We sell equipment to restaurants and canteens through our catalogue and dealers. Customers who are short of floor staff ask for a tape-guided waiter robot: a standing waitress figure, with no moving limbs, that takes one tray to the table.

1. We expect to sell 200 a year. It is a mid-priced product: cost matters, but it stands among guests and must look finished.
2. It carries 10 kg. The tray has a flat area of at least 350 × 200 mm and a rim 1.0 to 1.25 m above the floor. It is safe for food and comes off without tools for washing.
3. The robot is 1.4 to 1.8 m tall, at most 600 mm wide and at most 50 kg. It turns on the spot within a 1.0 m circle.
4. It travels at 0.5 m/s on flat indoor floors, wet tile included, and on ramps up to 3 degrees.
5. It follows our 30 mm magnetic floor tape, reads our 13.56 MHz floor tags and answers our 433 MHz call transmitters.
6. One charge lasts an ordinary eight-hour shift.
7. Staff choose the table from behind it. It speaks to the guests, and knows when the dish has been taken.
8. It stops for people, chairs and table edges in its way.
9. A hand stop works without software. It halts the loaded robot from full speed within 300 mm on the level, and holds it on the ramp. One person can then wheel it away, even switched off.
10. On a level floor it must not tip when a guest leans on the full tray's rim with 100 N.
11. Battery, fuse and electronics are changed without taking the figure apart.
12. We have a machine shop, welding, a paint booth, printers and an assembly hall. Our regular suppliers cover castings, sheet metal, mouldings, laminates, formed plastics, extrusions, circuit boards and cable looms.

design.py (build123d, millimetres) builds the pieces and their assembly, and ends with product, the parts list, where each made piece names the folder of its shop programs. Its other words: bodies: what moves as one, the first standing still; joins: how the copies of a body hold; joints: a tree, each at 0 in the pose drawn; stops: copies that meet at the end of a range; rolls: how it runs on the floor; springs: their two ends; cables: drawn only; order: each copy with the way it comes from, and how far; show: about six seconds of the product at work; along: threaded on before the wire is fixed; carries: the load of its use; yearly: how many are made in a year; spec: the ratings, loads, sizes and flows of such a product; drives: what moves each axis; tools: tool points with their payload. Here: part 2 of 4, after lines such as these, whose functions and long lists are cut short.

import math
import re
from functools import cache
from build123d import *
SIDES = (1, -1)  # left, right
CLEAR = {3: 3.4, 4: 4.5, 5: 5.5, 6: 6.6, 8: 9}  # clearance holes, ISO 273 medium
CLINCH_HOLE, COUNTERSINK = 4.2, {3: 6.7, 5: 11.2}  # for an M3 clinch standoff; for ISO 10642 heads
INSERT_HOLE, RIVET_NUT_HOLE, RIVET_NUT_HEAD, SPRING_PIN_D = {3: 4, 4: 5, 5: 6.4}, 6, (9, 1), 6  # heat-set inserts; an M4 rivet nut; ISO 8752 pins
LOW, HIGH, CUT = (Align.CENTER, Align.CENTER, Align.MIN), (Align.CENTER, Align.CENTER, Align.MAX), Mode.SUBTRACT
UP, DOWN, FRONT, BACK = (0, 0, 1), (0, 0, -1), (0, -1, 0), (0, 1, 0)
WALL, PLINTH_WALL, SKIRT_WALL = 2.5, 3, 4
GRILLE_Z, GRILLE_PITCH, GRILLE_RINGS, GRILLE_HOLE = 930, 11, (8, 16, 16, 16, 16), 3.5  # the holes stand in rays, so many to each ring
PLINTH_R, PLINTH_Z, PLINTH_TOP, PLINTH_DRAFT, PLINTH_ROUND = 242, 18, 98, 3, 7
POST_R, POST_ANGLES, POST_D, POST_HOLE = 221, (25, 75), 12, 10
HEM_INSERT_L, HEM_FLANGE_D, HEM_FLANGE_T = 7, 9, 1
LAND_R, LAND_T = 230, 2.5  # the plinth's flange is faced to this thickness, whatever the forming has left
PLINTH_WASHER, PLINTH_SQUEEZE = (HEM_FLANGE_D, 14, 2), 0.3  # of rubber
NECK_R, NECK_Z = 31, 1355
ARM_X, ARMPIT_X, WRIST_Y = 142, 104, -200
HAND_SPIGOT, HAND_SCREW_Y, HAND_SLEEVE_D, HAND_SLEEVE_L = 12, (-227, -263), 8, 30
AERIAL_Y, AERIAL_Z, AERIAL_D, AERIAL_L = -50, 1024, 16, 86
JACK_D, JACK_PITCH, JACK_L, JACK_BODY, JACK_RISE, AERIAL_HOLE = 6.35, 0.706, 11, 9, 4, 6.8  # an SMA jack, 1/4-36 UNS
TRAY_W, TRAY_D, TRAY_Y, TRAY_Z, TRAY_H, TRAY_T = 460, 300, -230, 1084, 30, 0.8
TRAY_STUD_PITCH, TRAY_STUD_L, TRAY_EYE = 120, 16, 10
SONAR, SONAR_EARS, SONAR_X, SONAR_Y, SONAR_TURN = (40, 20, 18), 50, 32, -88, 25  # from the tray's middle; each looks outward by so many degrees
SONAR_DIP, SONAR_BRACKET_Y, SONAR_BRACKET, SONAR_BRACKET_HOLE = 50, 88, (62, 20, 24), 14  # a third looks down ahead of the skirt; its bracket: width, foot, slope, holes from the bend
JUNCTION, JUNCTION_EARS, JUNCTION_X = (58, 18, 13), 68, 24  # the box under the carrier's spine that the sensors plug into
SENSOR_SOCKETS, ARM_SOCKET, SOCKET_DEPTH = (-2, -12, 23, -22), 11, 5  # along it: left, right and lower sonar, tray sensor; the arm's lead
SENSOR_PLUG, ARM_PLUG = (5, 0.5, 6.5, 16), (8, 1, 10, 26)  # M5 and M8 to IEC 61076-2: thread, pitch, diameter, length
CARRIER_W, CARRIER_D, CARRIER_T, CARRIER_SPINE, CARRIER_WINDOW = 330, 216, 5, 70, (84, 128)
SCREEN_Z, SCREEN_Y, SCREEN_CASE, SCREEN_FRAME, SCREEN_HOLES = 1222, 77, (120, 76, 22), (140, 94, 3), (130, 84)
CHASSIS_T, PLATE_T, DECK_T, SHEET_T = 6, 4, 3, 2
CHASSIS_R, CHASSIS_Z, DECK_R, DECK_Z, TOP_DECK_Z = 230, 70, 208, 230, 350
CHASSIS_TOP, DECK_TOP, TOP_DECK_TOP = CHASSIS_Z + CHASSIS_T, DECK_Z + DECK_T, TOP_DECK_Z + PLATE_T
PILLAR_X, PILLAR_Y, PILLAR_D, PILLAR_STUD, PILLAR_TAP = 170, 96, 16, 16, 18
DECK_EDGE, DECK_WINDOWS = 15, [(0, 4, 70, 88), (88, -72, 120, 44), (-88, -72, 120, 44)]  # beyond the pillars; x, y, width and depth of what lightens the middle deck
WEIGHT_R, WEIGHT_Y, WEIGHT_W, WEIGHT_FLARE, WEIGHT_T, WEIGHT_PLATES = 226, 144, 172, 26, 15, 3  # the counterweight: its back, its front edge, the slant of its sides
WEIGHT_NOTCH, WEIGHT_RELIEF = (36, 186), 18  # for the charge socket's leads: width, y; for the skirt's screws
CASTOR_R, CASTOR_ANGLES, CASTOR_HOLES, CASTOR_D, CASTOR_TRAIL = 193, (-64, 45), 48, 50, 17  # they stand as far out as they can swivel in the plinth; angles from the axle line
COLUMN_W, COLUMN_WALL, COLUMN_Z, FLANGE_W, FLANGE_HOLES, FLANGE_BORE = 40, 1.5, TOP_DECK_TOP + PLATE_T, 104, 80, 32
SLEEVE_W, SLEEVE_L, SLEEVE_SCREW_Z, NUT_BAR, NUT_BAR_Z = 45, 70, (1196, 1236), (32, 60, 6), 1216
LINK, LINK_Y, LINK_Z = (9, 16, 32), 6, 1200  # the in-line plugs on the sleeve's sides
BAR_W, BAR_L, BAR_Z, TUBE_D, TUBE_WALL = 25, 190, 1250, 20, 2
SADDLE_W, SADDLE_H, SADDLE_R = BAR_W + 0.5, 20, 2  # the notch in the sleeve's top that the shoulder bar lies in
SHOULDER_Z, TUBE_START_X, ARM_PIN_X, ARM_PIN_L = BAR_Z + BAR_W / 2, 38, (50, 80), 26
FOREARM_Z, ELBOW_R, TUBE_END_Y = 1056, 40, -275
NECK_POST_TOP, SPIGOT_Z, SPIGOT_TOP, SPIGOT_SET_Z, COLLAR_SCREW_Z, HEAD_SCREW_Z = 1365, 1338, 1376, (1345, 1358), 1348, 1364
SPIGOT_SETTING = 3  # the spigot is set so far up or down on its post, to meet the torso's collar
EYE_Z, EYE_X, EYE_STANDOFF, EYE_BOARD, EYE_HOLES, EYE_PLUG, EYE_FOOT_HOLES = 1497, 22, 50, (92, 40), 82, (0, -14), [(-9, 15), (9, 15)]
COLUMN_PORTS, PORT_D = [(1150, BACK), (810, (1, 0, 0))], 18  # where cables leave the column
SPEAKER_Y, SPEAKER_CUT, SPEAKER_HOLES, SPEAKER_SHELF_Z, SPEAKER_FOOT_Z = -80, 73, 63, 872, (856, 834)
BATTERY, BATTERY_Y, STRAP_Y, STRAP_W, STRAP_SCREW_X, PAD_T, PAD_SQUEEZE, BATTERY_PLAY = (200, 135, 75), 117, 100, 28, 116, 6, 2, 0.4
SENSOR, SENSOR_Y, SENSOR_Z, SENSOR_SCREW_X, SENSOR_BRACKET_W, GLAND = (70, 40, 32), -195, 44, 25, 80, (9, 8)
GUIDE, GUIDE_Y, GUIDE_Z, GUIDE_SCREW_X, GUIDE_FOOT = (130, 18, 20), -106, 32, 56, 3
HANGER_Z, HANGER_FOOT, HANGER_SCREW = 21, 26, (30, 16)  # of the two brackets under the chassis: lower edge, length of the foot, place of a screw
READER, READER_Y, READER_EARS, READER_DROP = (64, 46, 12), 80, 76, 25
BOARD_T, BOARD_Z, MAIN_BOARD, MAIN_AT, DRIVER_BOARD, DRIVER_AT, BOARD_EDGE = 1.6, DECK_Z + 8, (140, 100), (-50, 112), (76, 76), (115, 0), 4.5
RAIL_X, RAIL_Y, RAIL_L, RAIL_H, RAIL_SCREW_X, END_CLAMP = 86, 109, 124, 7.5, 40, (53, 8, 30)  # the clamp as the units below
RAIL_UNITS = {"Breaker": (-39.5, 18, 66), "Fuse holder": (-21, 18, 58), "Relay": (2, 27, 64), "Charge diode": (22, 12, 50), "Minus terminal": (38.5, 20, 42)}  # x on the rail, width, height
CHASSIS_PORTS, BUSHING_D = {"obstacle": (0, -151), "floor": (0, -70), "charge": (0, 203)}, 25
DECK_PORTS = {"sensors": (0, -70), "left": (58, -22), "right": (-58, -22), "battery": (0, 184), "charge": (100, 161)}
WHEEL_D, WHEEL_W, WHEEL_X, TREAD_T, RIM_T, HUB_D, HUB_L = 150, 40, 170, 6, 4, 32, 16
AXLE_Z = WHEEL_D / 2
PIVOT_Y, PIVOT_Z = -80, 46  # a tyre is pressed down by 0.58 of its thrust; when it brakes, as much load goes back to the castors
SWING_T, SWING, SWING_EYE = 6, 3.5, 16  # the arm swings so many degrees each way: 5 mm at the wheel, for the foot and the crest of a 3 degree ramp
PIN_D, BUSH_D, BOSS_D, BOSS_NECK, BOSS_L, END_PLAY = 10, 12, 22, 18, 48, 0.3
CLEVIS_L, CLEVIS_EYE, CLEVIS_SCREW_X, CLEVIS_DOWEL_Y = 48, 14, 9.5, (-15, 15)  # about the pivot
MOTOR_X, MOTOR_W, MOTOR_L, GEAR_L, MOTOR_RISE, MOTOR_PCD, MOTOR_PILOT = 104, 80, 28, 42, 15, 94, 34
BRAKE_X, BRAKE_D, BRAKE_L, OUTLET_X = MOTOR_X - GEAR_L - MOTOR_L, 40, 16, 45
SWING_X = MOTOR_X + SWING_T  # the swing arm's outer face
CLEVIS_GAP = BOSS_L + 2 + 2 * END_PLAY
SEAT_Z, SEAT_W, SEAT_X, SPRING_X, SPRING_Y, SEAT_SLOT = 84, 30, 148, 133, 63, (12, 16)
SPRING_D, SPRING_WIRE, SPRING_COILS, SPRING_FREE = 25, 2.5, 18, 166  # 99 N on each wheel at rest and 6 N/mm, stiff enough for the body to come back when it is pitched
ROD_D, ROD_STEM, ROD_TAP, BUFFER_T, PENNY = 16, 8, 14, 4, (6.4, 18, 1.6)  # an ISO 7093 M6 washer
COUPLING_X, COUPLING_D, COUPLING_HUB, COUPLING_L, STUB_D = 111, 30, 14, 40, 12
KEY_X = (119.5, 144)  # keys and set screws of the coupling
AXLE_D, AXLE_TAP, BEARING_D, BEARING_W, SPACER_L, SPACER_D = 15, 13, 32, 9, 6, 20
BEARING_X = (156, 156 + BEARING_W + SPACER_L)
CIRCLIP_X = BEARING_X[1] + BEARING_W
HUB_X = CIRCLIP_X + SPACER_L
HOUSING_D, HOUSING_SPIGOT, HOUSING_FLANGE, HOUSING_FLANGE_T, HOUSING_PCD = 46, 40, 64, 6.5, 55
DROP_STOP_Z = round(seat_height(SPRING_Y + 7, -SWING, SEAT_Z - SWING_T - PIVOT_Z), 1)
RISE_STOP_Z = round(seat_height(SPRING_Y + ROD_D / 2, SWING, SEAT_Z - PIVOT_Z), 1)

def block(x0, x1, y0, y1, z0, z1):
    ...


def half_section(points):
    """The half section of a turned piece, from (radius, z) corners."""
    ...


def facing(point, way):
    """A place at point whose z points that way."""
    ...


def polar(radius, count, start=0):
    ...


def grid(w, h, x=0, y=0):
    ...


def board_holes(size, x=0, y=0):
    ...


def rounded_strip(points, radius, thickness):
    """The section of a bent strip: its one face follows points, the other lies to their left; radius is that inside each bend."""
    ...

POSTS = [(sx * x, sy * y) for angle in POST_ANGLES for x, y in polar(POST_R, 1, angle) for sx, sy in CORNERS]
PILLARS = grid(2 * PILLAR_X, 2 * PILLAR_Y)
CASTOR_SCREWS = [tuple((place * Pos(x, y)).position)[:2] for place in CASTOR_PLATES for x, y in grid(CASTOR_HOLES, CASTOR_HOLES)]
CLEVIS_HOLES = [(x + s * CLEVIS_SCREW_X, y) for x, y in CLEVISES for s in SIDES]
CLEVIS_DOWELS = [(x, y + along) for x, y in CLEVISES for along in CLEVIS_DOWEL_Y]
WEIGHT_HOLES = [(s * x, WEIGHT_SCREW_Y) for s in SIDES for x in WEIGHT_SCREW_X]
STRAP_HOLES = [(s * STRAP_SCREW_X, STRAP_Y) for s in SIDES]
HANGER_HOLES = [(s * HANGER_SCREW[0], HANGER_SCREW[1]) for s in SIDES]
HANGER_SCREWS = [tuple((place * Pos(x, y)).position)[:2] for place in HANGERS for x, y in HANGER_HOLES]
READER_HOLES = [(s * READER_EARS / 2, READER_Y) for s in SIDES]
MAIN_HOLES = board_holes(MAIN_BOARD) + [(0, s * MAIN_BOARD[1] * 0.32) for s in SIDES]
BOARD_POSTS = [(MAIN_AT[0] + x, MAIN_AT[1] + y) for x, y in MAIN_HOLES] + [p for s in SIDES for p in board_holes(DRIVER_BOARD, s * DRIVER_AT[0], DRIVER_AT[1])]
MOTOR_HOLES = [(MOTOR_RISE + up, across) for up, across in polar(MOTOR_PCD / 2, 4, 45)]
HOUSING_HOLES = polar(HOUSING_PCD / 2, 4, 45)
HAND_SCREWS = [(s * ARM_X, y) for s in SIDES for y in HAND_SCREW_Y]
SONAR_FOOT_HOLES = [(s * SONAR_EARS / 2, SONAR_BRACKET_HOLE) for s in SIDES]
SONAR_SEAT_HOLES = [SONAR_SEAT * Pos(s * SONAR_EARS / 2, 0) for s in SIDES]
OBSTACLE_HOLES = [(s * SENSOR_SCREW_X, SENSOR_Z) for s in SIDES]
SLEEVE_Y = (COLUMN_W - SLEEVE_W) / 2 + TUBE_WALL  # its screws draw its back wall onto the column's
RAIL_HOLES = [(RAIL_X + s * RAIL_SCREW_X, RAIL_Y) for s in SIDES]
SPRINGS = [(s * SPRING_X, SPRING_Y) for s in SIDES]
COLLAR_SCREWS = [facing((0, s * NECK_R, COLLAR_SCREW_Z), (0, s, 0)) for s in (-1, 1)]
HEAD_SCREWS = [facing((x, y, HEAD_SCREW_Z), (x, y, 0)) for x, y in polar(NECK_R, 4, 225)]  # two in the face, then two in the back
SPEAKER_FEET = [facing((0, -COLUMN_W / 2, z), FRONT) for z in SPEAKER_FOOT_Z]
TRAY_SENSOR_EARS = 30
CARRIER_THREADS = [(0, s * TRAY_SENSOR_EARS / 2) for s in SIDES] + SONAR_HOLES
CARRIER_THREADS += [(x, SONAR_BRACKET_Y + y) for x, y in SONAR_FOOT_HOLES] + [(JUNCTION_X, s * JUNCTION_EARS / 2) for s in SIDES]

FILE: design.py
def make_tray_carrier():
    with BuildPart() as carrier:
        with BuildSketch():
            RectangleRounded(CARRIER_W, CARRIER_D, 20)
            with GridLocations(CARRIER_SPINE + CARRIER_WINDOW[0], 0, 2, 1):
                RectangleRounded(*CARRIER_WINDOW, 12, mode=CUT)
            with GridLocations(0, TRAY_STUD_PITCH, 1, 2):  # for the tray's studs and their welds
                Circle(CLEAR[6] / 2, mode=CUT)
            Circle(TRAY_EYE / 2 + 3, mode=CUT)
            with Locations(*CARRIER_THREADS):  # M3
                Circle(1.5, mode=CUT)
        extrude(amount=-CARRIER_T)
        with Locations(*[(x, y - TRAY_Y) for x, y in HAND_SCREWS]):
            CounterSinkHole(CLEAR[5] / 2, COUNTERSINK[5] / 2, counter_sink_angle=90)
    return carrier.part


def make_sonar_bracket():
    """Its foot lies under the carrier, at z = 0; its slope aims a sonar down at seats, table edges and children."""
    width, foot, slope = SONAR_BRACKET
    with BuildPart() as bracket:
        extrude(Plane.YZ * rounded_strip([(foot, 0), (0, 0), *polar(slope, 1, 180 + SONAR_DIP)], SHEET_T, SHEET_T), amount=width / 2, both=True)
        with Locations(*SONAR_FOOT_HOLES):
            Hole(CLEAR[3] / 2)
        with Locations(*SONAR_SEAT_HOLES):  # M3
            Cylinder(1.5, 3 * SHEET_T, mode=CUT)
    return bracket.part


# ---------------------------------------------------------------- frame; tapped holes are drawn at the thread's diameter
def holes(points, d):
    """Round holes, as faces to take from a sketch."""
    return [Face(Wire.make_circle(d / 2, Plane((*p, 0)))) for p in points]


CHASSIS_THREADS = ((CASTOR_SCREWS + CLEVIS_HOLES + STRAP_HOLES, 6), (HANGER_SCREWS + WEIGHT_HOLES, 5), (READER_HOLES, 3))


def make_chassis():
    with BuildPart() as chassis:
        with BuildSketch(mode=Mode.PRIVATE) as well:  # one whole drive passes up through it
            motor, tyre, hub, reach = BRAKE_X - BRAKE_L - 4, WHEEL_X + WHEEL_W / 2 + 5, HUB_X + HUB_L + 9, WHEEL_D / 2 + 8
            Polygon((motor, -28), (BRAKE_X - 4, -28), (BRAKE_X - 4, -48), (SEAT_X - 3, -48), (SEAT_X - 3, -reach), (tyre, -reach), (tyre, -24), (hub, -24), (hub, 24), (tyre, 24), (tyre, reach),
                    (MOTOR_X - 4, reach), (MOTOR_X - 4, 48), (BRAKE_X - 4, 48), (BRAKE_X - 4, 28), (motor, 28), align=None)
            fillet(well.vertices(), 4)
        with BuildSketch():
            Circle(CHASSIS_R)
            add([well.sketch, well.sketch.mirror(Plane.YZ)], mode=CUT)
            for points, d in ((PILLARS, CLEAR[8]), (POSTS, CLEAR[5]), (CLEVIS_DOWELS, SPRING_PIN_D), (CHASSIS_PORTS.values(), BUSHING_D), *CHASSIS_THREADS):
                add(holes(points, d), mode=CUT)
        extrude(amount=CHASSIS_T)
    return chassis.part


def make_counterweight():
    """One of the plates that hang between the rear castors and balance the loaded tray."""
    spread = (WEIGHT_R - WEIGHT_Y) * math.tan(math.radians(WEIGHT_FLARE))
    with BuildPart() as weight:
        with BuildSketch() as outline:
            Polygon((-WEIGHT_W / 2, WEIGHT_Y), (WEIGHT_W / 2, WEIGHT_Y), (WEIGHT_W / 2 + spread, WEIGHT_R + 1), (-WEIGHT_W / 2 - spread, WEIGHT_R + 1), align=None)
            Circle(WEIGHT_R, mode=Mode.INTERSECT)
            with Locations((0, WEIGHT_R)):
                Rectangle(WEIGHT_NOTCH[0], 2 * (WEIGHT_R - WEIGHT_NOTCH[1]), mode=CUT)
            add(holes(POSTS, WEIGHT_RELIEF), mode=CUT)
            fillet(outline.vertices(), 4)
            add(holes(WEIGHT_HOLES, CLEAR[5]), mode=CUT)
        extrude(amount=WEIGHT_T)
    return weight.part


def make_middle_deck():
    with BuildPart() as deck:
        with BuildSketch() as outline:
            Circle(DECK_R)
            with Locations((0, -PILLAR_Y - DECK_EDGE)):
                Rectangle(2 * (PILLAR_X + DECK_EDGE), 2 * DECK_R, align=(Align.CENTER, Align.MIN), mode=Mode.INTERSECT)
            fillet(outline.vertices(), 10)
            for x, y, width, depth in DECK_WINDOWS:
                with Locations((x, y)):
                    RectangleRounded(width, depth, 10, mode=CUT)
            for points, d in ((PILLARS, CLEAR[8]), (DECK_PORTS.values(), BUSHING_D), (SPRINGS, CLEAR[6]), (BOARD_POSTS, CLINCH_HOLE), (RAIL_HOLES, CLEAR[4])):
                add(holes(points, d), mode=CUT)
        extrude(amount=DECK_T)
    return deck.part


def make_top_deck():
    with BuildPart() as deck:
        with BuildSketch():
            RectangleRounded(2 * (PILLAR_X + DECK_EDGE), 2 * (PILLAR_Y + DECK_EDGE), DECK_EDGE)
            Circle(FLANGE_BORE / 2 + 3, mode=CUT)
            add(holes(PILLARS + grid(FLANGE_HOLES, FLANGE_HOLES), CLEAR[8]), mode=CUT)
            with GridLocations(2 * DRIVER_AT[0], 0, 2, 1):  # the driver boards lift out through these
                RectangleRounded(DRIVER_BOARD[0] + 14, DRIVER_BOARD[1] + 14, 12, mode=CUT)
        extrude(amount=PLATE_T)
    return deck.part


LOWER_PILLAR_L, UPPER_PILLAR_L = DECK_Z - CHASSIS_TOP, TOP_DECK_Z - DECK_TOP
PILLAR_R = PILLAR_D / 2
LOWER_PILLAR = [(PILLAR_R - 0.5, 0), (PILLAR_R, 0.5), (PILLAR_R, LOWER_PILLAR_L - 0.5), (PILLAR_R - 0.5, LOWER_PILLAR_L)]
UPPER_PILLAR = [(3.2, -PILLAR_STUD), (4, 0.8 - PILLAR_STUD), (4, -2.5), (3.1, -2.5), (3.1, 0), (PILLAR_R - 0.5, 0), (PILLAR_R, 0.5), (PILLAR_R, UPPER_PILLAR_L - 0.5), (PILLAR_R - 0.5, UPPER_PILLAR_L)]
SPANNER_FLATS = (13, 16, 30)  # across, long, height of their middle


def solid_of(outline):
    return half_section([(0, outline[0][1]), *outline, (0, outline[-1][1])])


def tapped(d, pitch, depth):
    """A blind tapped hole that goes down from z = 0, with the drill's run-on."""
    core = (d - pitch) / 2
    return Solid.revolve(solid_of([(core, -depth - 3 * pitch), (core, -depth), (d / 2, -depth), (d / 2, 0)]), 360, Axis.Z)


def make_lower_pillar():
    with BuildPart() as pillar:
        revolve(solid_of(LOWER_PILLAR), Axis.Z)
        with Locations(facing((0, 0, 0), DOWN), Pos(0, 0, LOWER_PILLAR_L)):
            add(tapped(8, 1.25, PILLAR_TAP), mode=CUT)
    return pillar.part


def make_upper_pillar():
    across, long, z = SPANNER_FLATS
    with BuildPart() as pillar:
        revolve(solid_of(UPPER_PILLAR), Axis.Z)
        with Locations((0, 0, UPPER_PILLAR_L)):
            add(tapped(8, 1.25, PILLAR_TAP), mode=CUT)
        with Locations(*[(0, s * (across / 2 + 2), z) for s in SIDES]):
            Box(PILLAR_D, 4, long, mode=CUT)
    return pillar.part


POST_SEAT, POST_L = PLINTH_TOP - LAND_T - PLINTH_WASHER[2] + PLINTH_SQUEEZE - CHASSIS_TOP, PLINTH_TOP - HEM_FLANGE_T - CHASSIS_TOP
SKIRT_POST = [(POST_D / 2 - 0.5, 0), (POST_D / 2, 0.5), (POST_D / 2, POST_SEAT), (HEM_FLANGE_D / 2, POST_SEAT), (HEM_FLANGE_D / 2, POST_L - 0.4), (HEM_FLANGE_D / 2 - 0.4, POST_L)]


def make_skirt_post():
    """The plinth lies on a rubber washer on its shoulder. Its spigot meets the hem insert's flange, so that the screw is tightened on metal alone."""
    with BuildPart() as post:
        revolve(solid_of(SKIRT_POST), Axis.Z)
        Hole(CLEAR[5] / 2)
    return post.part


def square_tube(width, wall, length):
    with BuildPart() as tube:
        with BuildSketch():
            RectangleRounded(width, width, 1.5 * wall)
            RectangleRounded(width - 2 * wall, width - 2 * wall, 0.5 * wall, mode=CUT)
        extrude(amount=length)
    return tube.part


def make_column():
    with BuildPart() as column:
        add(square_tube(COLUMN_W, COLUMN_WALL, BAR_Z - COLUMN_Z))
        with Locations(*[facing((0, 0, z - COLUMN_Z), BACK) for z in SLEEVE_SCREW_Z]):
            Cylinder(CLEAR[6] / 2, COLUMN_W, align=LOW, mode=CUT)
        with Locations(*[Pos(0, 0, -COLUMN_Z) * place for place in SPEAKER_FEET]):
            Cylinder(RIVET_NUT_HOLE / 2, 10, mode=CUT)
        with Locations(*[facing((0, 0, z - COLUMN_Z), way) for z, way in COLUMN_PORTS]):
            Cylinder(PORT_D / 2, COLUMN_W, align=LOW, mode=CUT)
    return column.part


NUT_BAR_HOLES = [(0, z - NUT_BAR_Z) for z in SLEEVE_SCREW_Z]


def make_nut_bar():
    """Welded inside the top of the column, for the two screws that hold the upper figure."""
    with BuildPart() as bar:
        with BuildSketch():
            RectangleRounded(*NUT_BAR[:2], 3)
            add(holes(NUT_BAR_HOLES, 6), mode=CUT)
        extrude(amount=NUT_BAR[2])
    return bar.part


def make_column_flange():
    with BuildPart() as flange:
        with BuildSketch():
            RectangleRounded(FLANGE_W, FLANGE_W, 12)
            Circle(FLANGE_BORE / 2, mode=CUT)
            add(holes(grid(FLANGE_HOLES, FLANGE_HOLES), CLEAR[8]), mode=CUT)
        extrude(amount=PLATE_T)
    return flange.part


def make_shoulder_sleeve():
    """The tray twists the shoulder bar, which lies in a saddle and is welded to both side walls along its underside and flanks."""
    with BuildPart() as sleeve:
        add(square_tube(SLEEVE_W, TUBE_WALL, SLEEVE_L + SADDLE_H))
        with BuildSketch(Plane.YZ):
            with Locations((-SLEEVE_Y, SLEEVE_L + SADDLE_H)):
                RectangleRounded(SADDLE_W, 2 * SADDLE_H, SADDLE_R)
        extrude(amount=SLEEVE_W, both=True, mode=CUT)
        with Locations(*[facing((0, 0, z - BAR_Z + SLEEVE_L), BACK) for z in SLEEVE_SCREW_Z]):
            Cylinder(CLEAR[6] / 2, SLEEVE_W, align=LOW, mode=CUT)
    return sleeve.part


BAR_HOLES = [(0, BACK, 14)] + [(s * x, (1, 0, 0), SPRING_PIN_D) for s in SIDES for x in ARM_PIN_X]  # place, way, diameter: for the eyes' cable and the arms' pins


def make_shoulder_bar():
    """Along z; its -y face lies on the sleeve."""
    with BuildPart() as bar:
        with Locations((0, 0, -BAR_L / 2)):
            add(square_tube(BAR_W, TUBE_WALL, BAR_L))
        for z, way, d in BAR_HOLES:
            with Locations(facing((0, 0, z), way)):
                Cylinder(d / 2, 2 * BAR_W, mode=CUT)
    return bar.part


NECK_POST_L = NECK_POST_TOP - BAR_Z - BAR_W


def make_neck_post():
    with BuildPart() as post:
        Cylinder(TUBE_D / 2, NECK_POST_L, align=LOW)
        Hole(TUBE_D / 2 - TUBE_WALL)
    return post.part


def arm_path(side):
    """Out of the shoulder bar, down the upper arm, and forward into the hand."""
    return [(side * TUBE_START_X, 0, SHOULDER_Z), (side * ARM_X, 0, SHOULDER_Z), (side * ARM_X, 0, FOREARM_Z), (side * ARM_X, TUBE_END_Y, FOREARM_Z)]


def arm_tube(side):
    with BuildPart() as tube:
        with BuildLine():
            FilletPolyline(*arm_path(side), radius=ELBOW_R)
        with BuildSketch(Plane(arm_path(side)[0], z_dir=(side, 0, 0))):
            Circle(TUBE_D / 2)
            Circle(TUBE_D / 2 - TUBE_WALL, mode=CUT)
        sweep()
        with Locations(*[facing((side * x, 0, SHOULDER_Z), BACK) for x in ARM_PIN_X]):
            Cylinder(SPRING_PIN_D / 2, 2 * TUBE_D, mode=CUT)
        with Locations(*[(side * ARM_X, y, FOREARM_Z) for y in HAND_SCREW_Y]):  # a steel sleeve stands on the lower wall, so that the screw crushes neither hand nor tube
            Cylinder(CLEAR[5] / 2, 2 * TUBE_D, mode=CUT)
            Cylinder(HAND_SLEEVE_D / 2 + 0.1, TUBE_D, align=LOW, mode=CUT)
    return tube.part


def make_left_arm_tube():
    return arm_tube(1)


def make_right_arm_tube():
    return arm_tube(-1)


SPIGOT_R, SPIGOT_L, SPIGOT_TAP = NECK_R - WALL - 0.1, SPIGOT_TOP - SPIGOT_Z, 8
NECK_SPIGOT = [(SPIGOT_R - 0.5, 0), (SPIGOT_R, 0.5), (SPIGOT_R, SPIGOT_L - 1), (SPIGOT_R - 1, SPIGOT_L)]
SPIGOT_DEPTH = NECK_POST_TOP - SPIGOT_Z + SPIGOT_SETTING
SPIGOT_BORE = [(TUBE_D / 2 + 0.9, 0), (TUBE_D / 2 + 0.2, 0.7), (TUBE_D / 2 + 0.2, SPIGOT_DEPTH), (7, SPIGOT_DEPTH), (7, SPIGOT_L)]
SPIGOT_TAPS = [Pos(0, 0, -SPIGOT_Z) * p * Pos(0, 0, SPIGOT_R - NECK_R) for p in COLLAR_SCREWS + HEAD_SCREWS] + [Pos(x, y, SPIGOT_L) for x, y in EYE_FOOT_HOLES]


def make_neck_spigot():
    with BuildPart() as spigot:
        revolve(half_section(NECK_SPIGOT + SPIGOT_BORE[::-1]), Axis.Z)
        with Locations(*[p * Pos(0, 0, 0.5) for p in SPIGOT_TAPS]):
            add(tapped(3, 0.5, SPIGOT_TAP + 0.5), mode=CUT)
        with Locations(*[facing((0, 0, z - SPIGOT_Z), (1, 0, 0)) for z in SPIGOT_SET_Z]):
            Cylinder(3, NECK_R, align=LOW, mode=CUT)
    return spigot.part


def make_eye_bracket():
    """Stands on the neck spigot; the eye board is on its front."""
    top = EYE_Z - SPIGOT_TOP
    with BuildPart() as bracket:
        extrude(Plane.YZ * rounded_strip([(0, top + 8), (0, 0), (21, 0)], SHEET_T, SHEET_T), amount=EYE_HOLES, both=True)
        with BuildSketch(Plane.XZ):
            with Locations((0, top)):
                RectangleRounded(EYE_HOLES + 12, 16, 4)
                with GridLocations(EYE_HOLES, 0, 2, 1):
                    Circle(CLEAR[3] / 2, mode=CUT)
            Rectangle(30, 2 * top)
        extrude(amount=30, both=True, mode=Mode.INTERSECT)
        with Locations(*EYE_FOOT_HOLES):
            Cylinder(CLEAR[3] / 2, 10, mode=CUT)
    return bracket.part


def make_speaker_bracket():
    """Its foot is screwed to the column's front, within an arm's reach of the hatch; z = 0 is the speaker's axis."""
    shelf, foot, side = SPEAKER_SHELF_Z - GRILLE_Z, -COLUMN_W / 2 - RIVET_NUT_HEAD[1] - SHEET_T, SPEAKER_HOLES / 2 + 11
    toe = min(SPEAKER_FOOT_Z) - GRILLE_Z - 8
    with BuildPart() as bracket:
        extrude(Plane.YZ * rounded_strip([(SPEAKER_Y, side), (SPEAKER_Y, shelf), (foot, shelf), (foot, toe)], SHEET_T, SHEET_T), amount=side, both=True)
        with BuildSketch(Plane.XY.offset(toe)):
            Polygon((-side, SPEAKER_Y), (side, SPEAKER_Y), (side, SPEAKER_Y + 14), (13, foot - 12), (13, 0), (-13, 0), (-13, foot - 12), (-side, SPEAKER_Y + 14), align=None)
        extrude(amount=200, mode=Mode.INTERSECT)
        with BuildSketch(Plane.XZ.offset(-SPEAKER_Y)):
            Circle(SPEAKER_CUT / 2)
            add(holes(grid(SPEAKER_HOLES, SPEAKER_HOLES), CLEAR[3]))
        extrude(amount=-SHEET_T, mode=CUT)
        with Locations(*[Pos(0, 0, -GRILLE_Z) * place for place in SPEAKER_FEET]):
            Cylinder(CLEAR[4] / 2, 10, mode=CUT)
    return bracket.part


def hanger(width, openings):
    """An angle that hangs under the chassis, with its face at y = 0; aluminium, to leave the tape's field alone."""
    with BuildPart() as bracket:
        extrude(Plane.YZ * rounded_strip([(HANGER_FOOT, CHASSIS_Z), (0, CHASSIS_Z), (0, HANGER_Z)], SHEET_T, SHEET_T), amount=width / 2, both=True)
        extrude(Plane.XZ * Sketch(openings), amount=SHEET_T, dir=BACK, mode=CUT)
        with Locations(*[(x, y, CHASSIS_Z) for x, y in HANGER_HOLES]):
            Cylinder(CLEAR[5] / 2, 10, mode=CUT)
    return bracket.part


def make_sensor_bracket():
    """Holds the obstacle sensor behind the black window."""
    return hanger(SENSOR_BRACKET_W, holes(OBSTACLE_HOLES, CLEAR[4]) + holes([(0, SENSOR_Z)], GLAND[0] + 5))


def make_guide_bracket():
    """The guide sensor's height is set in its two slots."""
    with BuildSketch() as slots:
        with Locations(*[(s * GUIDE_SCREW_X, GUIDE_Z) for s in SIDES]):
            SlotOverall(11, CLEAR[4], rotation=90)
    return hanger(GUIDE[0], slots.faces())


def make_battery_tray():
    w, d, _ = BATTERY
    edge = d / 2 + BATTERY_PLAY + SHEET_T
    with BuildPart() as tray:
        extrude(Plane.YZ * rounded_strip([(-edge, 16), (-edge, 0), (edge, 0), (edge, 16)], SHEET_T, SHEET_T), amount=w / 2 - 6, both=True)
        with BuildSketch():
            with Locations((0, STRAP_Y - BATTERY_Y)):
                RectangleRounded(2 * STRAP_SCREW_X + 20, STRAP_W, 4)
        extrude(amount=SHEET_T)
        with Locations(*[(x, y - BATTERY_Y) for x, y in STRAP_HOLES]):
            Hole(CLEAR[6] / 2)
    return tray.part


STRAP_H = BATTERY[2] + PAD_T - PAD_SQUEEZE


def make_battery_strap():
    leg, foot = BATTERY[0] / 2 + BATTERY_PLAY, STRAP_SCREW_X + 10
    with BuildPart() as strap:
        extrude(Plane.XZ * rounded_strip([(-foot, 0), (-leg, 0), (-leg, STRAP_H), (leg, STRAP_H), (leg, 0), (foot, 0)], SHEET_T, SHEET_T), amount=STRAP_W / 2, both=True)
        with Locations(*[(x, 0) for x, _ in STRAP_HOLES]):
            Cylinder(CLEAR[6] / 2, 10, mode=CUT)
    return strap.part


def make_battery_pad():
    with BuildPart() as pad:
        with BuildSketch():
            RectangleRounded(BATTERY[0] - 20, STRAP_W - 2, 3)
        extrude(amount=PAD_T)
    return pad.part


def board(size, hole_points):
    with BuildPart() as pcb:
        with BuildSketch():
            Rectangle(*size)
            add(holes(hole_points, 3.2), mode=CUT)
        extrude(amount=BOARD_T)
    return pcb.part


EYE_BOARD_HOLES = [(s * EYE_HOLES / 2, 0) for s in SIDES]


def make_main_board():
    return board(MAIN_BOARD, MAIN_HOLES)


def make_driver_board():
    return board(DRIVER_BOARD, board_holes(DRIVER_BOARD))


def make_eye_board():
    return board(EYE_BOARD, EYE_BOARD_HOLES)


# ---------------------------------------------------------------- drive and suspension
# Pieces on the axle: z runs outward along it from the robot's middle, and x points up.
@cache
def make_left_swing_arm():
    side, low, top = MOTOR_W / 2 + 2, AXLE_Z + MOTOR_RISE - MOTOR_W / 2 - 9, AXLE_Z + MOTOR_RISE + MOTOR_W / 2 + 4
    near, far, bend = SPRING_Y - SEAT_W / 2, SPRING_Y + SEAT_W / 2, SEAT_Z - 2 * SWING_T
    with BuildPart() as swing:
        with BuildSketch(Plane.YZ.offset(MOTOR_X)) as web:
            Polygon((PIVOT_Y - SWING_EYE, PIVOT_Z - SWING_EYE), (PIVOT_Y + SWING_EYE, PIVOT_Z - SWING_EYE), (0, low), (far, low + 8), (far, bend), (near, bend), (near, bend - SWING_T), (side, bend - SWING_T),
                    (side, top), (-side, top), (-side, CHASSIS_Z - 8), (PIVOT_Y - SWING_EYE, PIVOT_Z + SWING_EYE), align=None)
            fillet([v for v in web.vertices() if not (v.X >= side and bend - SWING_T <= v.Y <= bend)], 8)  # all but the seat's tab and its relief
            add(holes([(PIVOT_Y, PIVOT_Z)], BOSS_NECK + 0.2) + holes([(0, AXLE_Z)], HOUSING_SPIGOT + 0.2), mode=CUT)
            add(holes([(y, AXLE_Z + z) for z, y in MOTOR_HOLES], CLEAR[5]) + holes([(y, AXLE_Z + z) for z, y in HOUSING_HOLES], 4), mode=CUT)
        extrude(amount=SWING_T)
        seat = rounded_strip([(SWING_X, bend - 4), (SWING_X, SEAT_Z - SWING_T), (SEAT_X, SEAT_Z - SWING_T)], SWING_T, SWING_T)  # the spring's seat
        extrude(Plane.XZ.offset(-near) * seat, amount=SEAT_W, dir=BACK)
        with BuildSketch(Plane.XY.offset(SEAT_Z)):
            with Locations((SPRING_X, SPRING_Y)):
                SlotOverall(*SEAT_SLOT[::-1], rotation=90)
        extrude(amount=-SWING_T, mode=CUT)
    return swing.part


def make_right_swing_arm():
    with BuildPart() as swing:
        add(make_left_swing_arm())
        mirror(about=Plane.YZ, mode=Mode.REPLACE)
    return swing.part


def tube_outline(bore, outside, length, edge=0.5):
    """Outside and bore of a plain sleeve, with both ends chamfered."""
    r, big = bore / 2, outside / 2
    return [(big - edge, 0), (big, edge), (big, length - edge), (big - edge, length)], [(r + edge, 0), (r, edge), (r, length - edge), (r + edge, length)]


def sleeve(outside, bore):
    with BuildPart() as piece:
        revolve(half_section(outside + bore[::-1]), Axis.Z)
    return piece.part


BOSS_SHOULDER = (BOSS_L + SWING_T) / 2  # it lies on the swing arm, which sets the boss square for welding
PIVOT_BOSS = ([(BOSS_NECK / 2 - 0.5, 0), (BOSS_NECK / 2, 0.5), (BOSS_NECK / 2, BOSS_SHOULDER), (BOSS_D / 2, BOSS_SHOULDER), (BOSS_D / 2, BOSS_L - 0.5), (BOSS_D / 2 - 0.5, BOSS_L)],
              tube_outline(BUSH_D, BOSS_D, BOSS_L)[1])
INNER_SPACER = tube_outline(AXLE_D + 0.2, SPACER_D, SPACER_L, 0.3)
OUTER_SPACER = tube_outline(BEARING_D - 4, BEARING_D - 0.2, SPACER_L, 0.3)


def make_pivot_boss():
    return sleeve(*PIVOT_BOSS)


def make_inner_spacer():
    return sleeve(*INNER_SPACER)


def make_outer_spacer():
    return sleeve(*OUTER_SPACER)


def make_pivot_bracket():
    """Hangs under the chassis from z = 0; its two dowels set the way that the wheel runs."""
    leg, drop = CLEVIS_GAP / 2 + PLATE_T, CHASSIS_Z - PIVOT_Z
    toe = -drop - CLEVIS_EYE
    with BuildPart() as bracket:
        extrude(Plane.XZ * rounded_strip([(leg, toe), (leg, 0), (-leg, 0), (-leg, toe)], PLATE_T, PLATE_T), amount=CLEVIS_L / 2, both=True)
        with BuildSketch(Plane.YZ) as cheek:
            Rectangle(CLEVIS_L, -toe, align=(Align.CENTER, Align.MAX))
            fillet(cheek.vertices().group_by(Axis.Y)[0], CLEVIS_EYE)
        extrude(amount=leg, both=True, mode=Mode.INTERSECT)
        with Locations(facing((0, 0, -drop), (1, 0, 0))):
            Cylinder(PIN_D / 2, 2 * leg, mode=CUT)
        with Locations(*[(s * CLEVIS_SCREW_X, 0) for s in SIDES]):
            Hole(CLEAR[6] / 2)
        with Locations(*[(0, y) for y in CLEVIS_DOWEL_Y]):
            Hole(SPRING_PIN_D / 2)
    return bracket.part


CLIP_Z, CLIP_GROOVE = CLEVIS_GAP / 2 + PLATE_T + 0.3, (8, 1.1)  # DIN 6799, size 8
PIN_R, PIN_END = PIN_D / 2 - 0.03, CLIP_Z + 4.5
PIVOT_PIN = [(PIN_R - 0.8, -PIN_END), (PIN_R, 0.8 - PIN_END), (PIN_R, PIN_END - 0.8), (PIN_R - 0.8, PIN_END)]


def make_pivot_pin():
    with BuildPart() as pin:
        revolve(solid_of(PIVOT_PIN), Axis.Z)
        with Locations(*[(0, 0, s * (CLIP_Z + CLIP_GROOVE[1] / 2)) for s in SIDES]):
            add(Solid.make_cylinder(PIN_D, CLIP_GROOVE[1], Plane.XY.offset(-CLIP_GROOVE[1] / 2)).cut(Solid.make_cylinder(CLIP_GROOVE[0] / 2, 4, Plane.XY.offset(-2))), mode=CUT)
    return pin.part


ROD_SHOULDER, ROD_NUT_Z, ROD_THREAD = RISE_STOP_Z + BUFFER_T - DECK_Z, DROP_STOP_Z - DECK_Z, 12
GUIDE_ROD = [(2.3, ROD_NUT_Z - ROD_THREAD), (3, ROD_NUT_Z - ROD_THREAD + 0.7), (3, ROD_NUT_Z - 2), (2.3, ROD_NUT_Z - 2), (2.3, ROD_NUT_Z), (ROD_STEM / 2, ROD_NUT_Z), (ROD_STEM / 2, ROD_SHOULDER),
             (ROD_D / 2 - 0.5, ROD_SHOULDER), (ROD_D / 2, ROD_SHOULDER + 0.5), (ROD_D / 2, -0.5), (ROD_D / 2 - 0.5, 0)]


def make_guide_rod():
    """Hangs from the middle deck; its shoulder and its nut limit the arm's swing."""
    with BuildPart() as rod:
        revolve(solid_of(GUIDE_ROD), Axis.Z)
        add(tapped(6, 1, ROD_TAP), mode=CUT)
    return rod.part


def make_buffer():
    with BuildPart() as buffer:
        Cylinder(ROD_D / 2, BUFFER_T, align=LOW)
        Hole(ROD_STEM / 2)
    return buffer.part


def make_spring():
    with BuildPart() as spring:
        Cylinder(SPRING_D / 2, DECK_Z - SEAT_Z, align=LOW)
        Hole(SPRING_D / 2 - SPRING_WIRE)
    return spring.part

HOUSING_START, HOUSING_END, FLANGE_FACE = MOTOR_X + 0.5, CIRCLIP_X + 4, SWING_X + HOUSING_FLANGE_T
HOUSING = [(HOUSING_SPIGOT / 2 - 0.5, HOUSING_START), (HOUSING_SPIGOT / 2, HOUSING_START + 0.5), (HOUSING_SPIGOT / 2, SWING_X), (HOUSING_FLANGE / 2 - 0.5, SWING_X), (HOUSING_FLANGE / 2, SWING_X + 0.5),
           (HOUSING_FLANGE / 2, FLANGE_FACE - 0.5), (HOUSING_FLANGE / 2 - 0.5, FLANGE_FACE), (HOUSING_D / 2, FLANGE_FACE), (HOUSING_D / 2, HOUSING_END - 1), (HOUSING_D / 2 - 1, HOUSING_END)]
HOUSING_BORE = [(MOTOR_PILOT / 2 + 0.5, HOUSING_START), (MOTOR_PILOT / 2, HOUSING_START + 0.5), (MOTOR_PILOT / 2, BEARING_X[0] - 3), (BEARING_D / 2 - 2, BEARING_X[0] - 3), (BEARING_D / 2 - 2, BEARING_X[0]),
                (BEARING_D / 2, BEARING_X[0]), (BEARING_D / 2, HOUSING_END - 0.8), (BEARING_D / 2 + 0.8, HOUSING_END)]  # the seat of the gearmotor's pilot is 34 H7, that of two 6002 bearings 32 H7
CIRCLIP_GROOVE = (33.7, 1.3)  # DIN 472, size 32
KEY_HOLE = 5


def make_bearing_housing():
    with BuildPart() as housing:
        revolve(half_section(HOUSING + HOUSING_BORE[::-1]), Axis.Z)
        with Locations((0, 0, CIRCLIP_X)):
            Cylinder(CIRCLIP_GROOVE[0] / 2, CIRCLIP_GROOVE[1], align=LOW, mode=CUT)
        with Locations(*[(x, y, SWING_X) for x, y in HOUSING_HOLES]):
            Cylinder(CLEAR[4] / 2, HOUSING_FLANGE_T, align=LOW, mode=CUT)
        with Locations(*[facing((0, 0, z), (1, 0, 0)) for z in KEY_X]):  # a key reaches the coupling's set screws
            Cylinder(KEY_HOLE / 2, HOUSING_D, align=LOW, mode=CUT)
    return housing.part


AXLE_START, AXLE_COLLAR, AXLE_END = COUPLING_X + COUPLING_L - COUPLING_HUB + 0.5, COUPLING_X + COUPLING_L, HUB_X + HUB_L - 0.5
AXLE = [(STUB_D / 2 - 0.6, AXLE_START), (STUB_D / 2 - 0.02, AXLE_START + 0.6), (STUB_D / 2 - 0.02, AXLE_COLLAR), (SPACER_D / 2 - 0.5, AXLE_COLLAR), (SPACER_D / 2, AXLE_COLLAR + 0.5), (SPACER_D / 2, BEARING_X[0]),
        (AXLE_D / 2 + 0.005, BEARING_X[0]), (AXLE_D / 2 + 0.005, CIRCLIP_X), (AXLE_D / 2 - 0.02, CIRCLIP_X + 0.5), (AXLE_D / 2 - 0.02, AXLE_END - 0.6), (AXLE_D / 2 - 0.6, AXLE_END)]  # the bearings' seat is 15 k6
SMALL_KEY, WHEEL_KEY = (4, 10, 2.5), (5, 12, 3)  # DIN 6885 A: width, length, depth in the shaft
AXLE_KEYS = [(KEY_X[1], STUB_D, SMALL_KEY), (HUB_X + HUB_L / 2 - 0.5, AXLE_D, WHEEL_KEY)]


def key_seat(z, d, key):
    """Where a key lies in a shaft of diameter d."""
    return Plane((d / 2 - key[2], 0, z), x_dir=UP, z_dir=(1, 0, 0))


def make_axle():
    with BuildPart() as axle:
        revolve(solid_of(AXLE), Axis.Z)
        for z, d, key in AXLE_KEYS:
            with BuildSketch(key_seat(z, d, key)):
                SlotOverall(key[1], key[0])
            extrude(amount=key[0], mode=CUT)
        with Locations((0, 0, AXLE_END)):
            add(tapped(6, 1, AXLE_TAP), mode=CUT)
    return axle.part


RIM_R, RIM_IN, RIM_OUT = WHEEL_D / 2 - TREAD_T, WHEEL_X - WHEEL_W / 2, WHEEL_X + WHEEL_W / 2
WHEEL_HUB = [(RIM_R, RIM_IN), (RIM_R, RIM_OUT), (HUB_D / 2, RIM_OUT), (HUB_D / 2, HUB_X + HUB_L - 1), (HUB_D / 2 - 1, HUB_X + HUB_L)]
HUB_BORE = [(RIM_R - RIM_T + 0.5, RIM_IN), (RIM_R - RIM_T, RIM_IN + 0.5), (RIM_R - RIM_T, HUB_X - 4), (RIM_R - RIM_T - 4, HUB_X), (AXLE_D / 2 + 0.5, HUB_X), (AXLE_D / 2, HUB_X + 0.5), (AXLE_D / 2, HUB_X + HUB_L)]
HUB_KEYWAY = AXLE_D / 2 + 2.3


def make_wheel_hub():
    """Dished, so that the tread runs between the two bearings."""
    with BuildPart() as hub:
        revolve(half_section(WHEEL_HUB + HUB_BORE[::-1]), Axis.Z)
        add(block(0, HUB_KEYWAY, -WHEEL_KEY[0] / 2, WHEEL_KEY[0] / 2, HUB_X, HUB_X + HUB_L), mode=CUT)
    return hub.part


def make_tyre():
    with BuildPart() as tyre:
        with Locations((0, 0, WHEEL_X)):
            Cylinder(WHEEL_D / 2, WHEEL_W)
            fillet(tyre.edges().filter_by(GeomType.CIRCLE), 4)
            Cylinder(RIM_R, WHEEL_W, mode=CUT)
    return tyre.part


# ---------------------------------------------------------------- bought units, to their catalogue sizes
def make_gearmotor_case():
    with BuildPart() as case:
        with BuildSketch(Plane.XY.offset(MOTOR_X)):
            with Locations((MOTOR_RISE, 0)):
                RectangleRounded(MOTOR_W, MOTOR_W, 7)
        extrude(amount=-GEAR_L - 8)  # gearhead and the motor's flange
        with Locations((MOTOR_RISE, 0, MOTOR_X - GEAR_L)):
            Cylinder(MOTOR_W / 2 - 2, MOTOR_L, align=HIGH)
        chamfer(case.edges().group_by(Axis.Z)[0], 3)
        with Locations((MOTOR_RISE, 0, BRAKE_X)):
            Cylinder(BRAKE_D / 2, BRAKE_L, align=HIGH)
        with Locations((MOTOR_RISE + MOTOR_W / 2 - 4, 0, OUTLET_X)):  # lead outlet
            Box(12, 24, 12)
        with Locations((0, 0, MOTOR_X)):
            Cylinder(MOTOR_PILOT / 2 - 0.02, 4, align=LOW)  # 34 f7
            Cylinder(STUB_D / 2 + 0.05, 40, mode=CUT)
        with Locations(*[(x, y, MOTOR_X) for x, y in MOTOR_HOLES]):
            Cylinder(2.5, 12, align=HIGH, mode=CUT)
    return case.part


def make_gearmotor_shaft():
    with BuildPart() as shaft:
        with Locations((0, 0, MOTOR_X - 19.9)):
            Cylinder(STUB_D / 2 - 0.01, COUPLING_X + COUPLING_HUB - MOTOR_X + 20.9, align=LOW)
        chamfer(shaft.edges().group_by(Axis.Z)[-1], 0.5)
        with BuildSketch(key_seat(KEY_X[0], STUB_D, SMALL_KEY)):
            SlotOverall(SMALL_KEY[1], SMALL_KEY[0])
        extrude(amount=SMALL_KEY[0], mode=CUT)
    return shaft.part


JAW_L = COUPLING_L - 2 * COUPLING_HUB


def jaws(start, count, arc):
    """Sectors of the coupling's middle."""
    with BuildPart() as sectors:
        for k in range(count):
            with Locations(Pos(0, 0, COUPLING_X + COUPLING_HUB) * Rot(0, 0, start + 360 * k / count)):
                Cylinder(COUPLING_D / 2, JAW_L, arc, align=(None, None, Align.MIN))
        Cylinder(STUB_D / 2 + 2.5, 400, mode=CUT)
    return sectors.part


def coupling_hub(z, screw_z, jaw_start):
    with BuildPart() as hub:
        with Locations((0, 0, z)):
            Cylinder(COUPLING_D / 2, COUPLING_HUB, align=LOW)
            Hole(STUB_D / 2)
        add(block(0, STUB_D / 2 + 1.8, -SMALL_KEY[0] / 2, SMALL_KEY[0] / 2, z, z + COUPLING_HUB), mode=CUT)
        with Locations(facing((STUB_D / 2, 0, screw_z), (1, 0, 0))):
            Cylinder(2, COUPLING_D, align=LOW, mode=CUT)
        add(jaws(jaw_start, 3, 36))
    return hub.part


def make_coupling_motor_hub():
    return coupling_hub(COUPLING_X, KEY_X[0], 42)


def make_coupling_axle_hub():
    return coupling_hub(COUPLING_X + COUPLING_L - COUPLING_HUB, KEY_X[1], 102)


def make_coupling_spider():
    with BuildPart() as spider:
        with Locations((0, 0, COUPLING_X + COUPLING_HUB)):
            Cylinder(COUPLING_D / 2 - 0.3, JAW_L, align=LOW)
            Hole(STUB_D / 2 + 0.5)
        add(jaws(42, 6, 36), mode=CUT)
    return spider.part


def make_key(key):
    with BuildPart() as piece:
        with BuildSketch():
            SlotOverall(key[1], key[0])
        extrude(amount=key[0])
    return piece.part


def plain_ring(bore, outside, length):
    with BuildPart() as piece:
        Cylinder(outside / 2, length, align=LOW)
        Hole(bore / 2)
    return piece.part


def make_circlip():
    with BuildPart() as clip:
        Cylinder(CIRCLIP_GROOVE[0] / 2, 1.2, align=LOW)
        with Locations((0.7, 0, 0)):
            Hole(14.3)
        with Locations(*[(13.6, s * 5.5, 0) for s in SIDES]):
            Cylinder(2.2, 1.2, align=LOW)
            Hole(1)
        add(block(10, 20, -3.2, 3.2, -1, 2), mode=CUT)
    return clip.part


def make_e_clip():
    with BuildPart() as clip:
        Cylinder(8, 1, align=LOW)
        Hole(CLIP_GROOVE[0] / 2)
        add(block(0, 10, -3.5, 3.5, -1, 2), mode=CUT)
    return clip.part


def make_spring_pin(length):
    """As fitted: z = 0 is its middle, and its slot faces x."""
    with BuildPart() as pin:
        Cylinder(SPRING_PIN_D / 2, length)
        chamfer(pin.edges().filter_by(GeomType.CIRCLE), 0.5)
        Hole(SPRING_PIN_D / 2 - 1.2)
        add(block(0, SPRING_PIN_D, -0.35, 0.35, -length, length), mode=CUT)
    return pin.part


def make_rivet_nut():
    """Before it is set; z = 0 is the underside of its head."""
    r, (head, rise) = RIVET_NUT_HOLE / 2 - 0.05, RIVET_NUT_HEAD
    return sleeve([(r - 0.4, -10), (r, -9.6), (r, 0), (head / 2, 0), (head / 2, rise)], [(2, -10), (2, -5.5), (2.35, -5.5), (2.35, rise)])


def make_hem_insert():
    """As set, its knurl of 7.1 melted into the hole's wall; z = 0 is the underside of its flange."""
    r = INSERT_HOLE[5] / 2
    return sleeve([(r - 0.4, -HEM_INSERT_L), (r, 1 - HEM_INSERT_L), (r, 0), (HEM_FLANGE_D / 2, 0), (HEM_FLANGE_D / 2, HEM_FLANGE_T)], [(2.5, -HEM_INSERT_L), (2.5, HEM_FLANGE_T)])


def make_tray_stud():
    """ISO 13918 PT, M4; z = 0 is the welded face."""
    with BuildPart() as stud:
        revolve(solid_of([(2.75, 0), (2.75, 1), (2, 1), (2, TRAY_STUD_L - 0.5), (1.5, TRAY_STUD_L)]), Axis.Z)
    return stud.part


def make_tray_nut():
    """DIN 466, M4: undone by hand, to wash the tray."""
    return sleeve([(4, 0), (4, 5.2), (7.5, 5.2), (8, 5.7), (8, 8.7), (7.5, 9.2)], [(2, 0), (2, 9.2)])


def make_hand_sleeve():
    return sleeve(*tube_outline(5.3, HAND_SLEEVE_D, HAND_SLEEVE_L, 0.15))


def make_pivot_bush():
    with BuildPart() as bush:
        revolve(half_section([(PIN_D / 2, -9), (BUSH_D / 2 - 0.4, -9), (BUSH_D / 2, -8.2), (BUSH_D / 2, 0), (9, 0), (9, 1), (PIN_D / 2, 1)]), Axis.Z)
    return bush.part


def make_castor_plate():
    """z = 0 is the face that seats under the chassis; the wheel trails at -x."""
    with BuildPart() as plate:
        with BuildSketch():
            RectangleRounded(60, 60, 5)
            add(holes(grid(CASTOR_HOLES, CASTOR_HOLES), 6.2), mode=CUT)
        extrude(amount=-2)
        revolve(solid_of([(3.6, -14), (5.8, -12.2), (4, -12.2), (4, -5.6), (18.4, -5.6), (14.4, -2)]), Axis.Z)  # upper race and king pin
    return plate.part


CASTOR_AXLE = facing((-CASTOR_TRAIL, 0, CASTOR_D / 2 - CHASSIS_Z), BACK)


def make_castor_fork():
    with BuildPart() as fork:
        extrude(Plane.YZ * rounded_strip([(14.5, -CHASSIS_Z), (14.5, -10), (-14.5, -10), (-14.5, -CHASSIS_Z)], 3, 2), amount=CASTOR_D, both=True)
        with BuildSketch(Plane.XZ) as cheek:
            x, z = -CASTOR_TRAIL, CASTOR_D / 2 - CHASSIS_Z
            Polygon((20, -9), (-20, -9), (x - 9, z - 8), (x + 4, z - 8), (20, -18), align=None)
            fillet(cheek.vertices().group_by(Axis.Y)[0], 6)
        extrude(amount=CASTOR_D, both=True, mode=Mode.INTERSECT)
        with Locations((0, 0, -10)):  # lower race
            Cone(20, 18.4, 4.2, align=LOW)
            Cylinder(4.1, 12, mode=CUT)
        with Locations(CASTOR_AXLE):
            Cylinder(3, 37)
        for side in SIDES:  # bolt head and nut
            with BuildSketch(Plane(CASTOR_AXLE * Pos(0, 0, side * 16.5 - 2))):
                RegularPolygon(4.8, 6, major_radius=False)
            extrude(amount=4)
    return fork.part


def make_castor_wheel():
    with BuildPart() as wheel:
        with Locations(CASTOR_AXLE):
            Cylinder(CASTOR_D / 2, 20)
            fillet(wheel.edges().filter_by(GeomType.CIRCLE), 3.2)
        with Locations(*[CASTOR_AXLE * Pos(0, 0, side * 10) for side in SIDES]):
            Cylinder(17, 10, mode=CUT)
        with Locations(CASTOR_AXLE):
            Cylinder(7.4, 24.6)
            Cylinder(3.1, 30, mode=CUT)
    return wheel.part


BATTERY_POLES = [(s * 45, BATTERY[1] / 2 - 18) for s in (-1, 1)]  # plus, minus


def make_battery():
    with BuildPart() as battery:
        Box(*BATTERY, align=LOW)
        fillet(battery.edges().filter_by(Axis.Z), 6)
        fillet(battery.edges().filter_by(Plane.XY), 2)
        with Locations(*[(x, y, BATTERY[2]) for x, y in BATTERY_POLES]):
            Cylinder(7, 8, align=LOW)
    return battery.part


def make_rail():
    """Top-hat rail to EN 60715, 35 x 7.5."""
    with BuildPart() as rail:
        extrude(Plane.YZ * rounded_strip([(-17.5, RAIL_H - 1), (-13.5, RAIL_H - 1), (-13.5, 0), (13.5, 0), (13.5, RAIL_H - 1), (17.5, RAIL_H - 1)], 0.8, 1), amount=RAIL_L / 2, both=True)
        with GridLocations(2 * RAIL_SCREW_X, 0, 2, 1):
            Hole(CLEAR[4] / 2)
    return rail.part


def rail_block(width, height, reach):
    """A body that hooks on the rail; z = 0 is the rail's underside."""
    shoulder = RAIL_H + 0.62 * height
    side = [(17.6, RAIL_H), (17.6, RAIL_H - 1.05), (16.9, RAIL_H - 1.05), (17.9, RAIL_H - 4), (reach, RAIL_H - 4), (reach, shoulder), (0.55 * reach, shoulder), (0.55 * reach, RAIL_H + height)]
    with BuildPart() as body:
        with BuildSketch(Plane.YZ):
            Polygon(*side, *[(-y, z) for y, z in side[::-1]], align=None)
        extrude(amount=width / 2, both=True)
    return body.part


def make_end_clamp():
    return rail_block(*END_CLAMP[1:], 23)


def make_rail_unit(name):
    """A terminal lies in each shoulder, at y = -30 and 30."""
    _, width, height = RAIL_UNITS[name]
    shoulder = RAIL_H + 0.62 * height
    with BuildPart() as unit:
        add(rail_block(width, height, 40))
        with Locations((0, 0, RAIL_H + height)):  # lever, fuse carrier or flag
            Box(width - 6, 10, 5, align=LOW)
        with Locations(*[(0, s * 30, shoulder) for s in SIDES]):
            Cylinder(3.5, 3, align=HIGH, mode=CUT)
    return unit.part


def make_snap_bushing(hole, panel):
    """z = 0 is the underside of its head; the barb springs out behind the panel."""
    r = hole / 2 - 0.1
    with BuildPart() as bushing:
        revolve(half_section([(r - 1.2, -panel - 3), (r - 0.4, -panel - 3), (r + 0.6, -panel - 0.1), (r, -panel - 0.1), (r, 0), (r + 2, 0), (r + 1.5, 1.5), (r - 0.6, 1.5), (r - 1.2, 0.9)]), Axis.Z)
    return bushing.part


def make_guide_sensor():
    """y = 0 is the face of its two tapped feet."""
    with BuildPart() as sensor:
        with Locations((0, GUIDE_FOOT, 0)):
            Box(*GUIDE, align=(Align.CENTER, Align.MIN, Align.CENTER))
        fillet(sensor.edges().filter_by(Axis.X), 1.5)
        with Locations(*[facing((s * GUIDE_SCREW_X, 0, 0), FRONT) for s in SIDES]):
            Cylinder(6, GUIDE_FOOT, align=HIGH)
            Cylinder(2, 10, align=HIGH, mode=CUT)
    return sensor.part


def make_obstacle_sensor():
    """Looks along z through three facets; its back lies on the bracket."""
    with BuildPart() as sensor:
        Box(*SENSOR, align=LOW)
        chamfer(sensor.edges().filter_by(Axis.Y).group_by(Axis.Z)[-1], 12)
        with GridLocations(2 * SENSOR_SCREW_X, 0, 2, 1):
            Cylinder(2, 10, align=LOW, mode=CUT)
        Cylinder(GLAND[0] / 2, GLAND[1], align=HIGH)
    return sensor.part


def eared_box(size, ears, ear_t=2):
    """A boxed unit with an ear at each end, on z = 0."""
    with BuildPart() as unit:
        Box(*size, align=LOW)
        fillet(unit.edges().filter_by(Axis.Z), 2)
        with BuildSketch():
            SlotOverall(ears + 8, 8)
            add(holes([(s * ears / 2, 0) for s in SIDES], 3.2), mode=CUT)
        extrude(amount=ear_t)
    return unit.part


def make_tag_reader():
    return eared_box(READER, READER_EARS)


def make_tray_sensor():
    return eared_box((20, 18, 7), TRAY_SENSOR_EARS)


def make_sonar():
    """Its sender and its receiver look along y."""
    with BuildPart() as sonar:
        add(eared_box(SONAR, SONAR_EARS))
        with Locations(*[facing((s * SONAR[0] / 4, SONAR[1] / 2, SONAR[2] / 2), BACK) for s in SIDES]):
            Cylinder(7, 1, align=HIGH, mode=CUT)
    return sonar.part


def junction_socket(x):
    return facing((x, JUNCTION[1] / 2, JUNCTION[2] / 2), BACK)


JUNCTION_SOCKETS = [(junction_socket(x), SENSOR_PLUG) for x in SENSOR_SOCKETS] + [(junction_socket(ARM_SOCKET), ARM_PLUG)]


def make_junction_box():
    with BuildPart() as box:
        add(eared_box(JUNCTION, JUNCTION_EARS))
        for place, (d, *_) in JUNCTION_SOCKETS:
            with Locations(place):
                Cylinder(d / 2, SOCKET_DEPTH + 1, align=HIGH, mode=CUT)
    return box.part


def make_round_plug(size):
    # Its keyed insert and the ring that screws it in are one solid
    thread_d, _, d, length = size
    with BuildPart() as body:
        revolve(solid_of([(thread_d / 2 - 0.4, -SOCKET_DEPTH), (thread_d / 2, 0.4 - SOCKET_DEPTH), (thread_d / 2, 0), (d / 2, 0), (d / 2, 0.6 * length), (0.3 * d, length)]), Axis.Z)
    return body.part


def make_link():
    # An in-line plug in its socket, with the leads along z; the two are one solid
    w, d, length = LINK
    with BuildPart() as link:
        Box(w, d, length / 2, align=HIGH)
        Box(w - 2, d - 2, length / 2, align=LOW)
        fillet(link.edges().filter_by(Axis.Z), 1)
    return link.part


def make_tray_lens():
    with BuildPart() as lens:
        revolve(solid_of([(TRAY_EYE / 2 - 0.4, -3), (TRAY_EYE / 2 + 0.4, -0.05), (TRAY_EYE / 2, -0.05), (TRAY_EYE / 2, TRAY_T), (6.5, TRAY_T), (5.5, TRAY_T + 0.8)]), Axis.Z)
    return lens.part


SCREEN_GLASS, SCREEN_BEVEL = (110, 66, 1), 1.5  # the frame is bevelled at its rim, and down to the glass


def make_screen_case():
    """z = 0 is the back of its frame; it faces along z."""
    with BuildPart() as case:
        with BuildSketch():
            RectangleRounded(*SCREEN_FRAME[:2], 5)
            add(holes(grid(*SCREEN_HOLES), 3.2), mode=CUT)
        extrude(amount=SCREEN_FRAME[2])
        chamfer(case.faces().sort_by(Axis.Z)[-1].outer_wire().edges(), SCREEN_BEVEL)
        with BuildSketch(Plane.XY.offset(SCREEN_FRAME[2])):
            Rectangle(SCREEN_GLASS[0] + 4 * SCREEN_BEVEL, SCREEN_GLASS[1] + 4 * SCREEN_BEVEL)
        extrude(amount=-SCREEN_BEVEL, taper=60, mode=CUT)
        with BuildSketch():
            RectangleRounded(*SCREEN_CASE[:2], 3)
        extrude(amount=-SCREEN_CASE[2])
        with Locations((0, 0, SCREEN_FRAME[2] - SCREEN_BEVEL)):
            Box(*SCREEN_GLASS, align=HIGH, mode=CUT)
    return case.part


def make_screen_glass():
    with BuildPart() as glass:
        with Locations((0, 0, SCREEN_FRAME[2] - SCREEN_BEVEL)):
            Box(*SCREEN_GLASS, align=HIGH)
    return glass.part


def make_aerial():
    """It screws onto its jack by hand, from outside."""
    with BuildPart() as aerial:
        revolve(solid_of([(AERIAL_D / 2, 0), (AERIAL_D / 2, AERIAL_L - 2), (AERIAL_D / 2 - 2, AERIAL_L)]), Axis.Z)
        Cylinder(JACK_D / 2, JACK_L - JACK_RISE, align=LOW, mode=CUT)
    return aerial.part


def make_aerial_jack():
    with BuildPart() as jack:
        Box(JACK_BODY, JACK_BODY, JACK_BODY, align=HIGH)
        Cylinder(JACK_D / 2, JACK_L, align=LOW)
        chamfer(jack.edges().group_by(Axis.Z)[-1], 0.4)
    return jack.part


def hexagon(d, across, height):
    with BuildPart() as nut:
        with BuildSketch():
            RegularPolygon(across / 2, 6, major_radius=False)
            Circle(d / 2, mode=CUT)
        extrude(amount=height)
    return nut.part


HEADS = {"ISO4762": {4: 7, 5: 8.5, 6: 10, 8: 13}, "ISO7380": {3: 5.7, 4: 7.6, 5: 9.5, 6: 10.5}, "ISO7045": {3: 5.6}, "TAPPING": {2.9: 5.5, 3.5: 6.6}}
NYLOCS = {3: (5.5, 2.4, 4), 4: (7, 3.2, 5), 5: (8, 4.7, 6.2), 6: (10, 5.2, 7), 8: (13, 6.8, 9.2)}  # across flats, hexagon's height, whole height
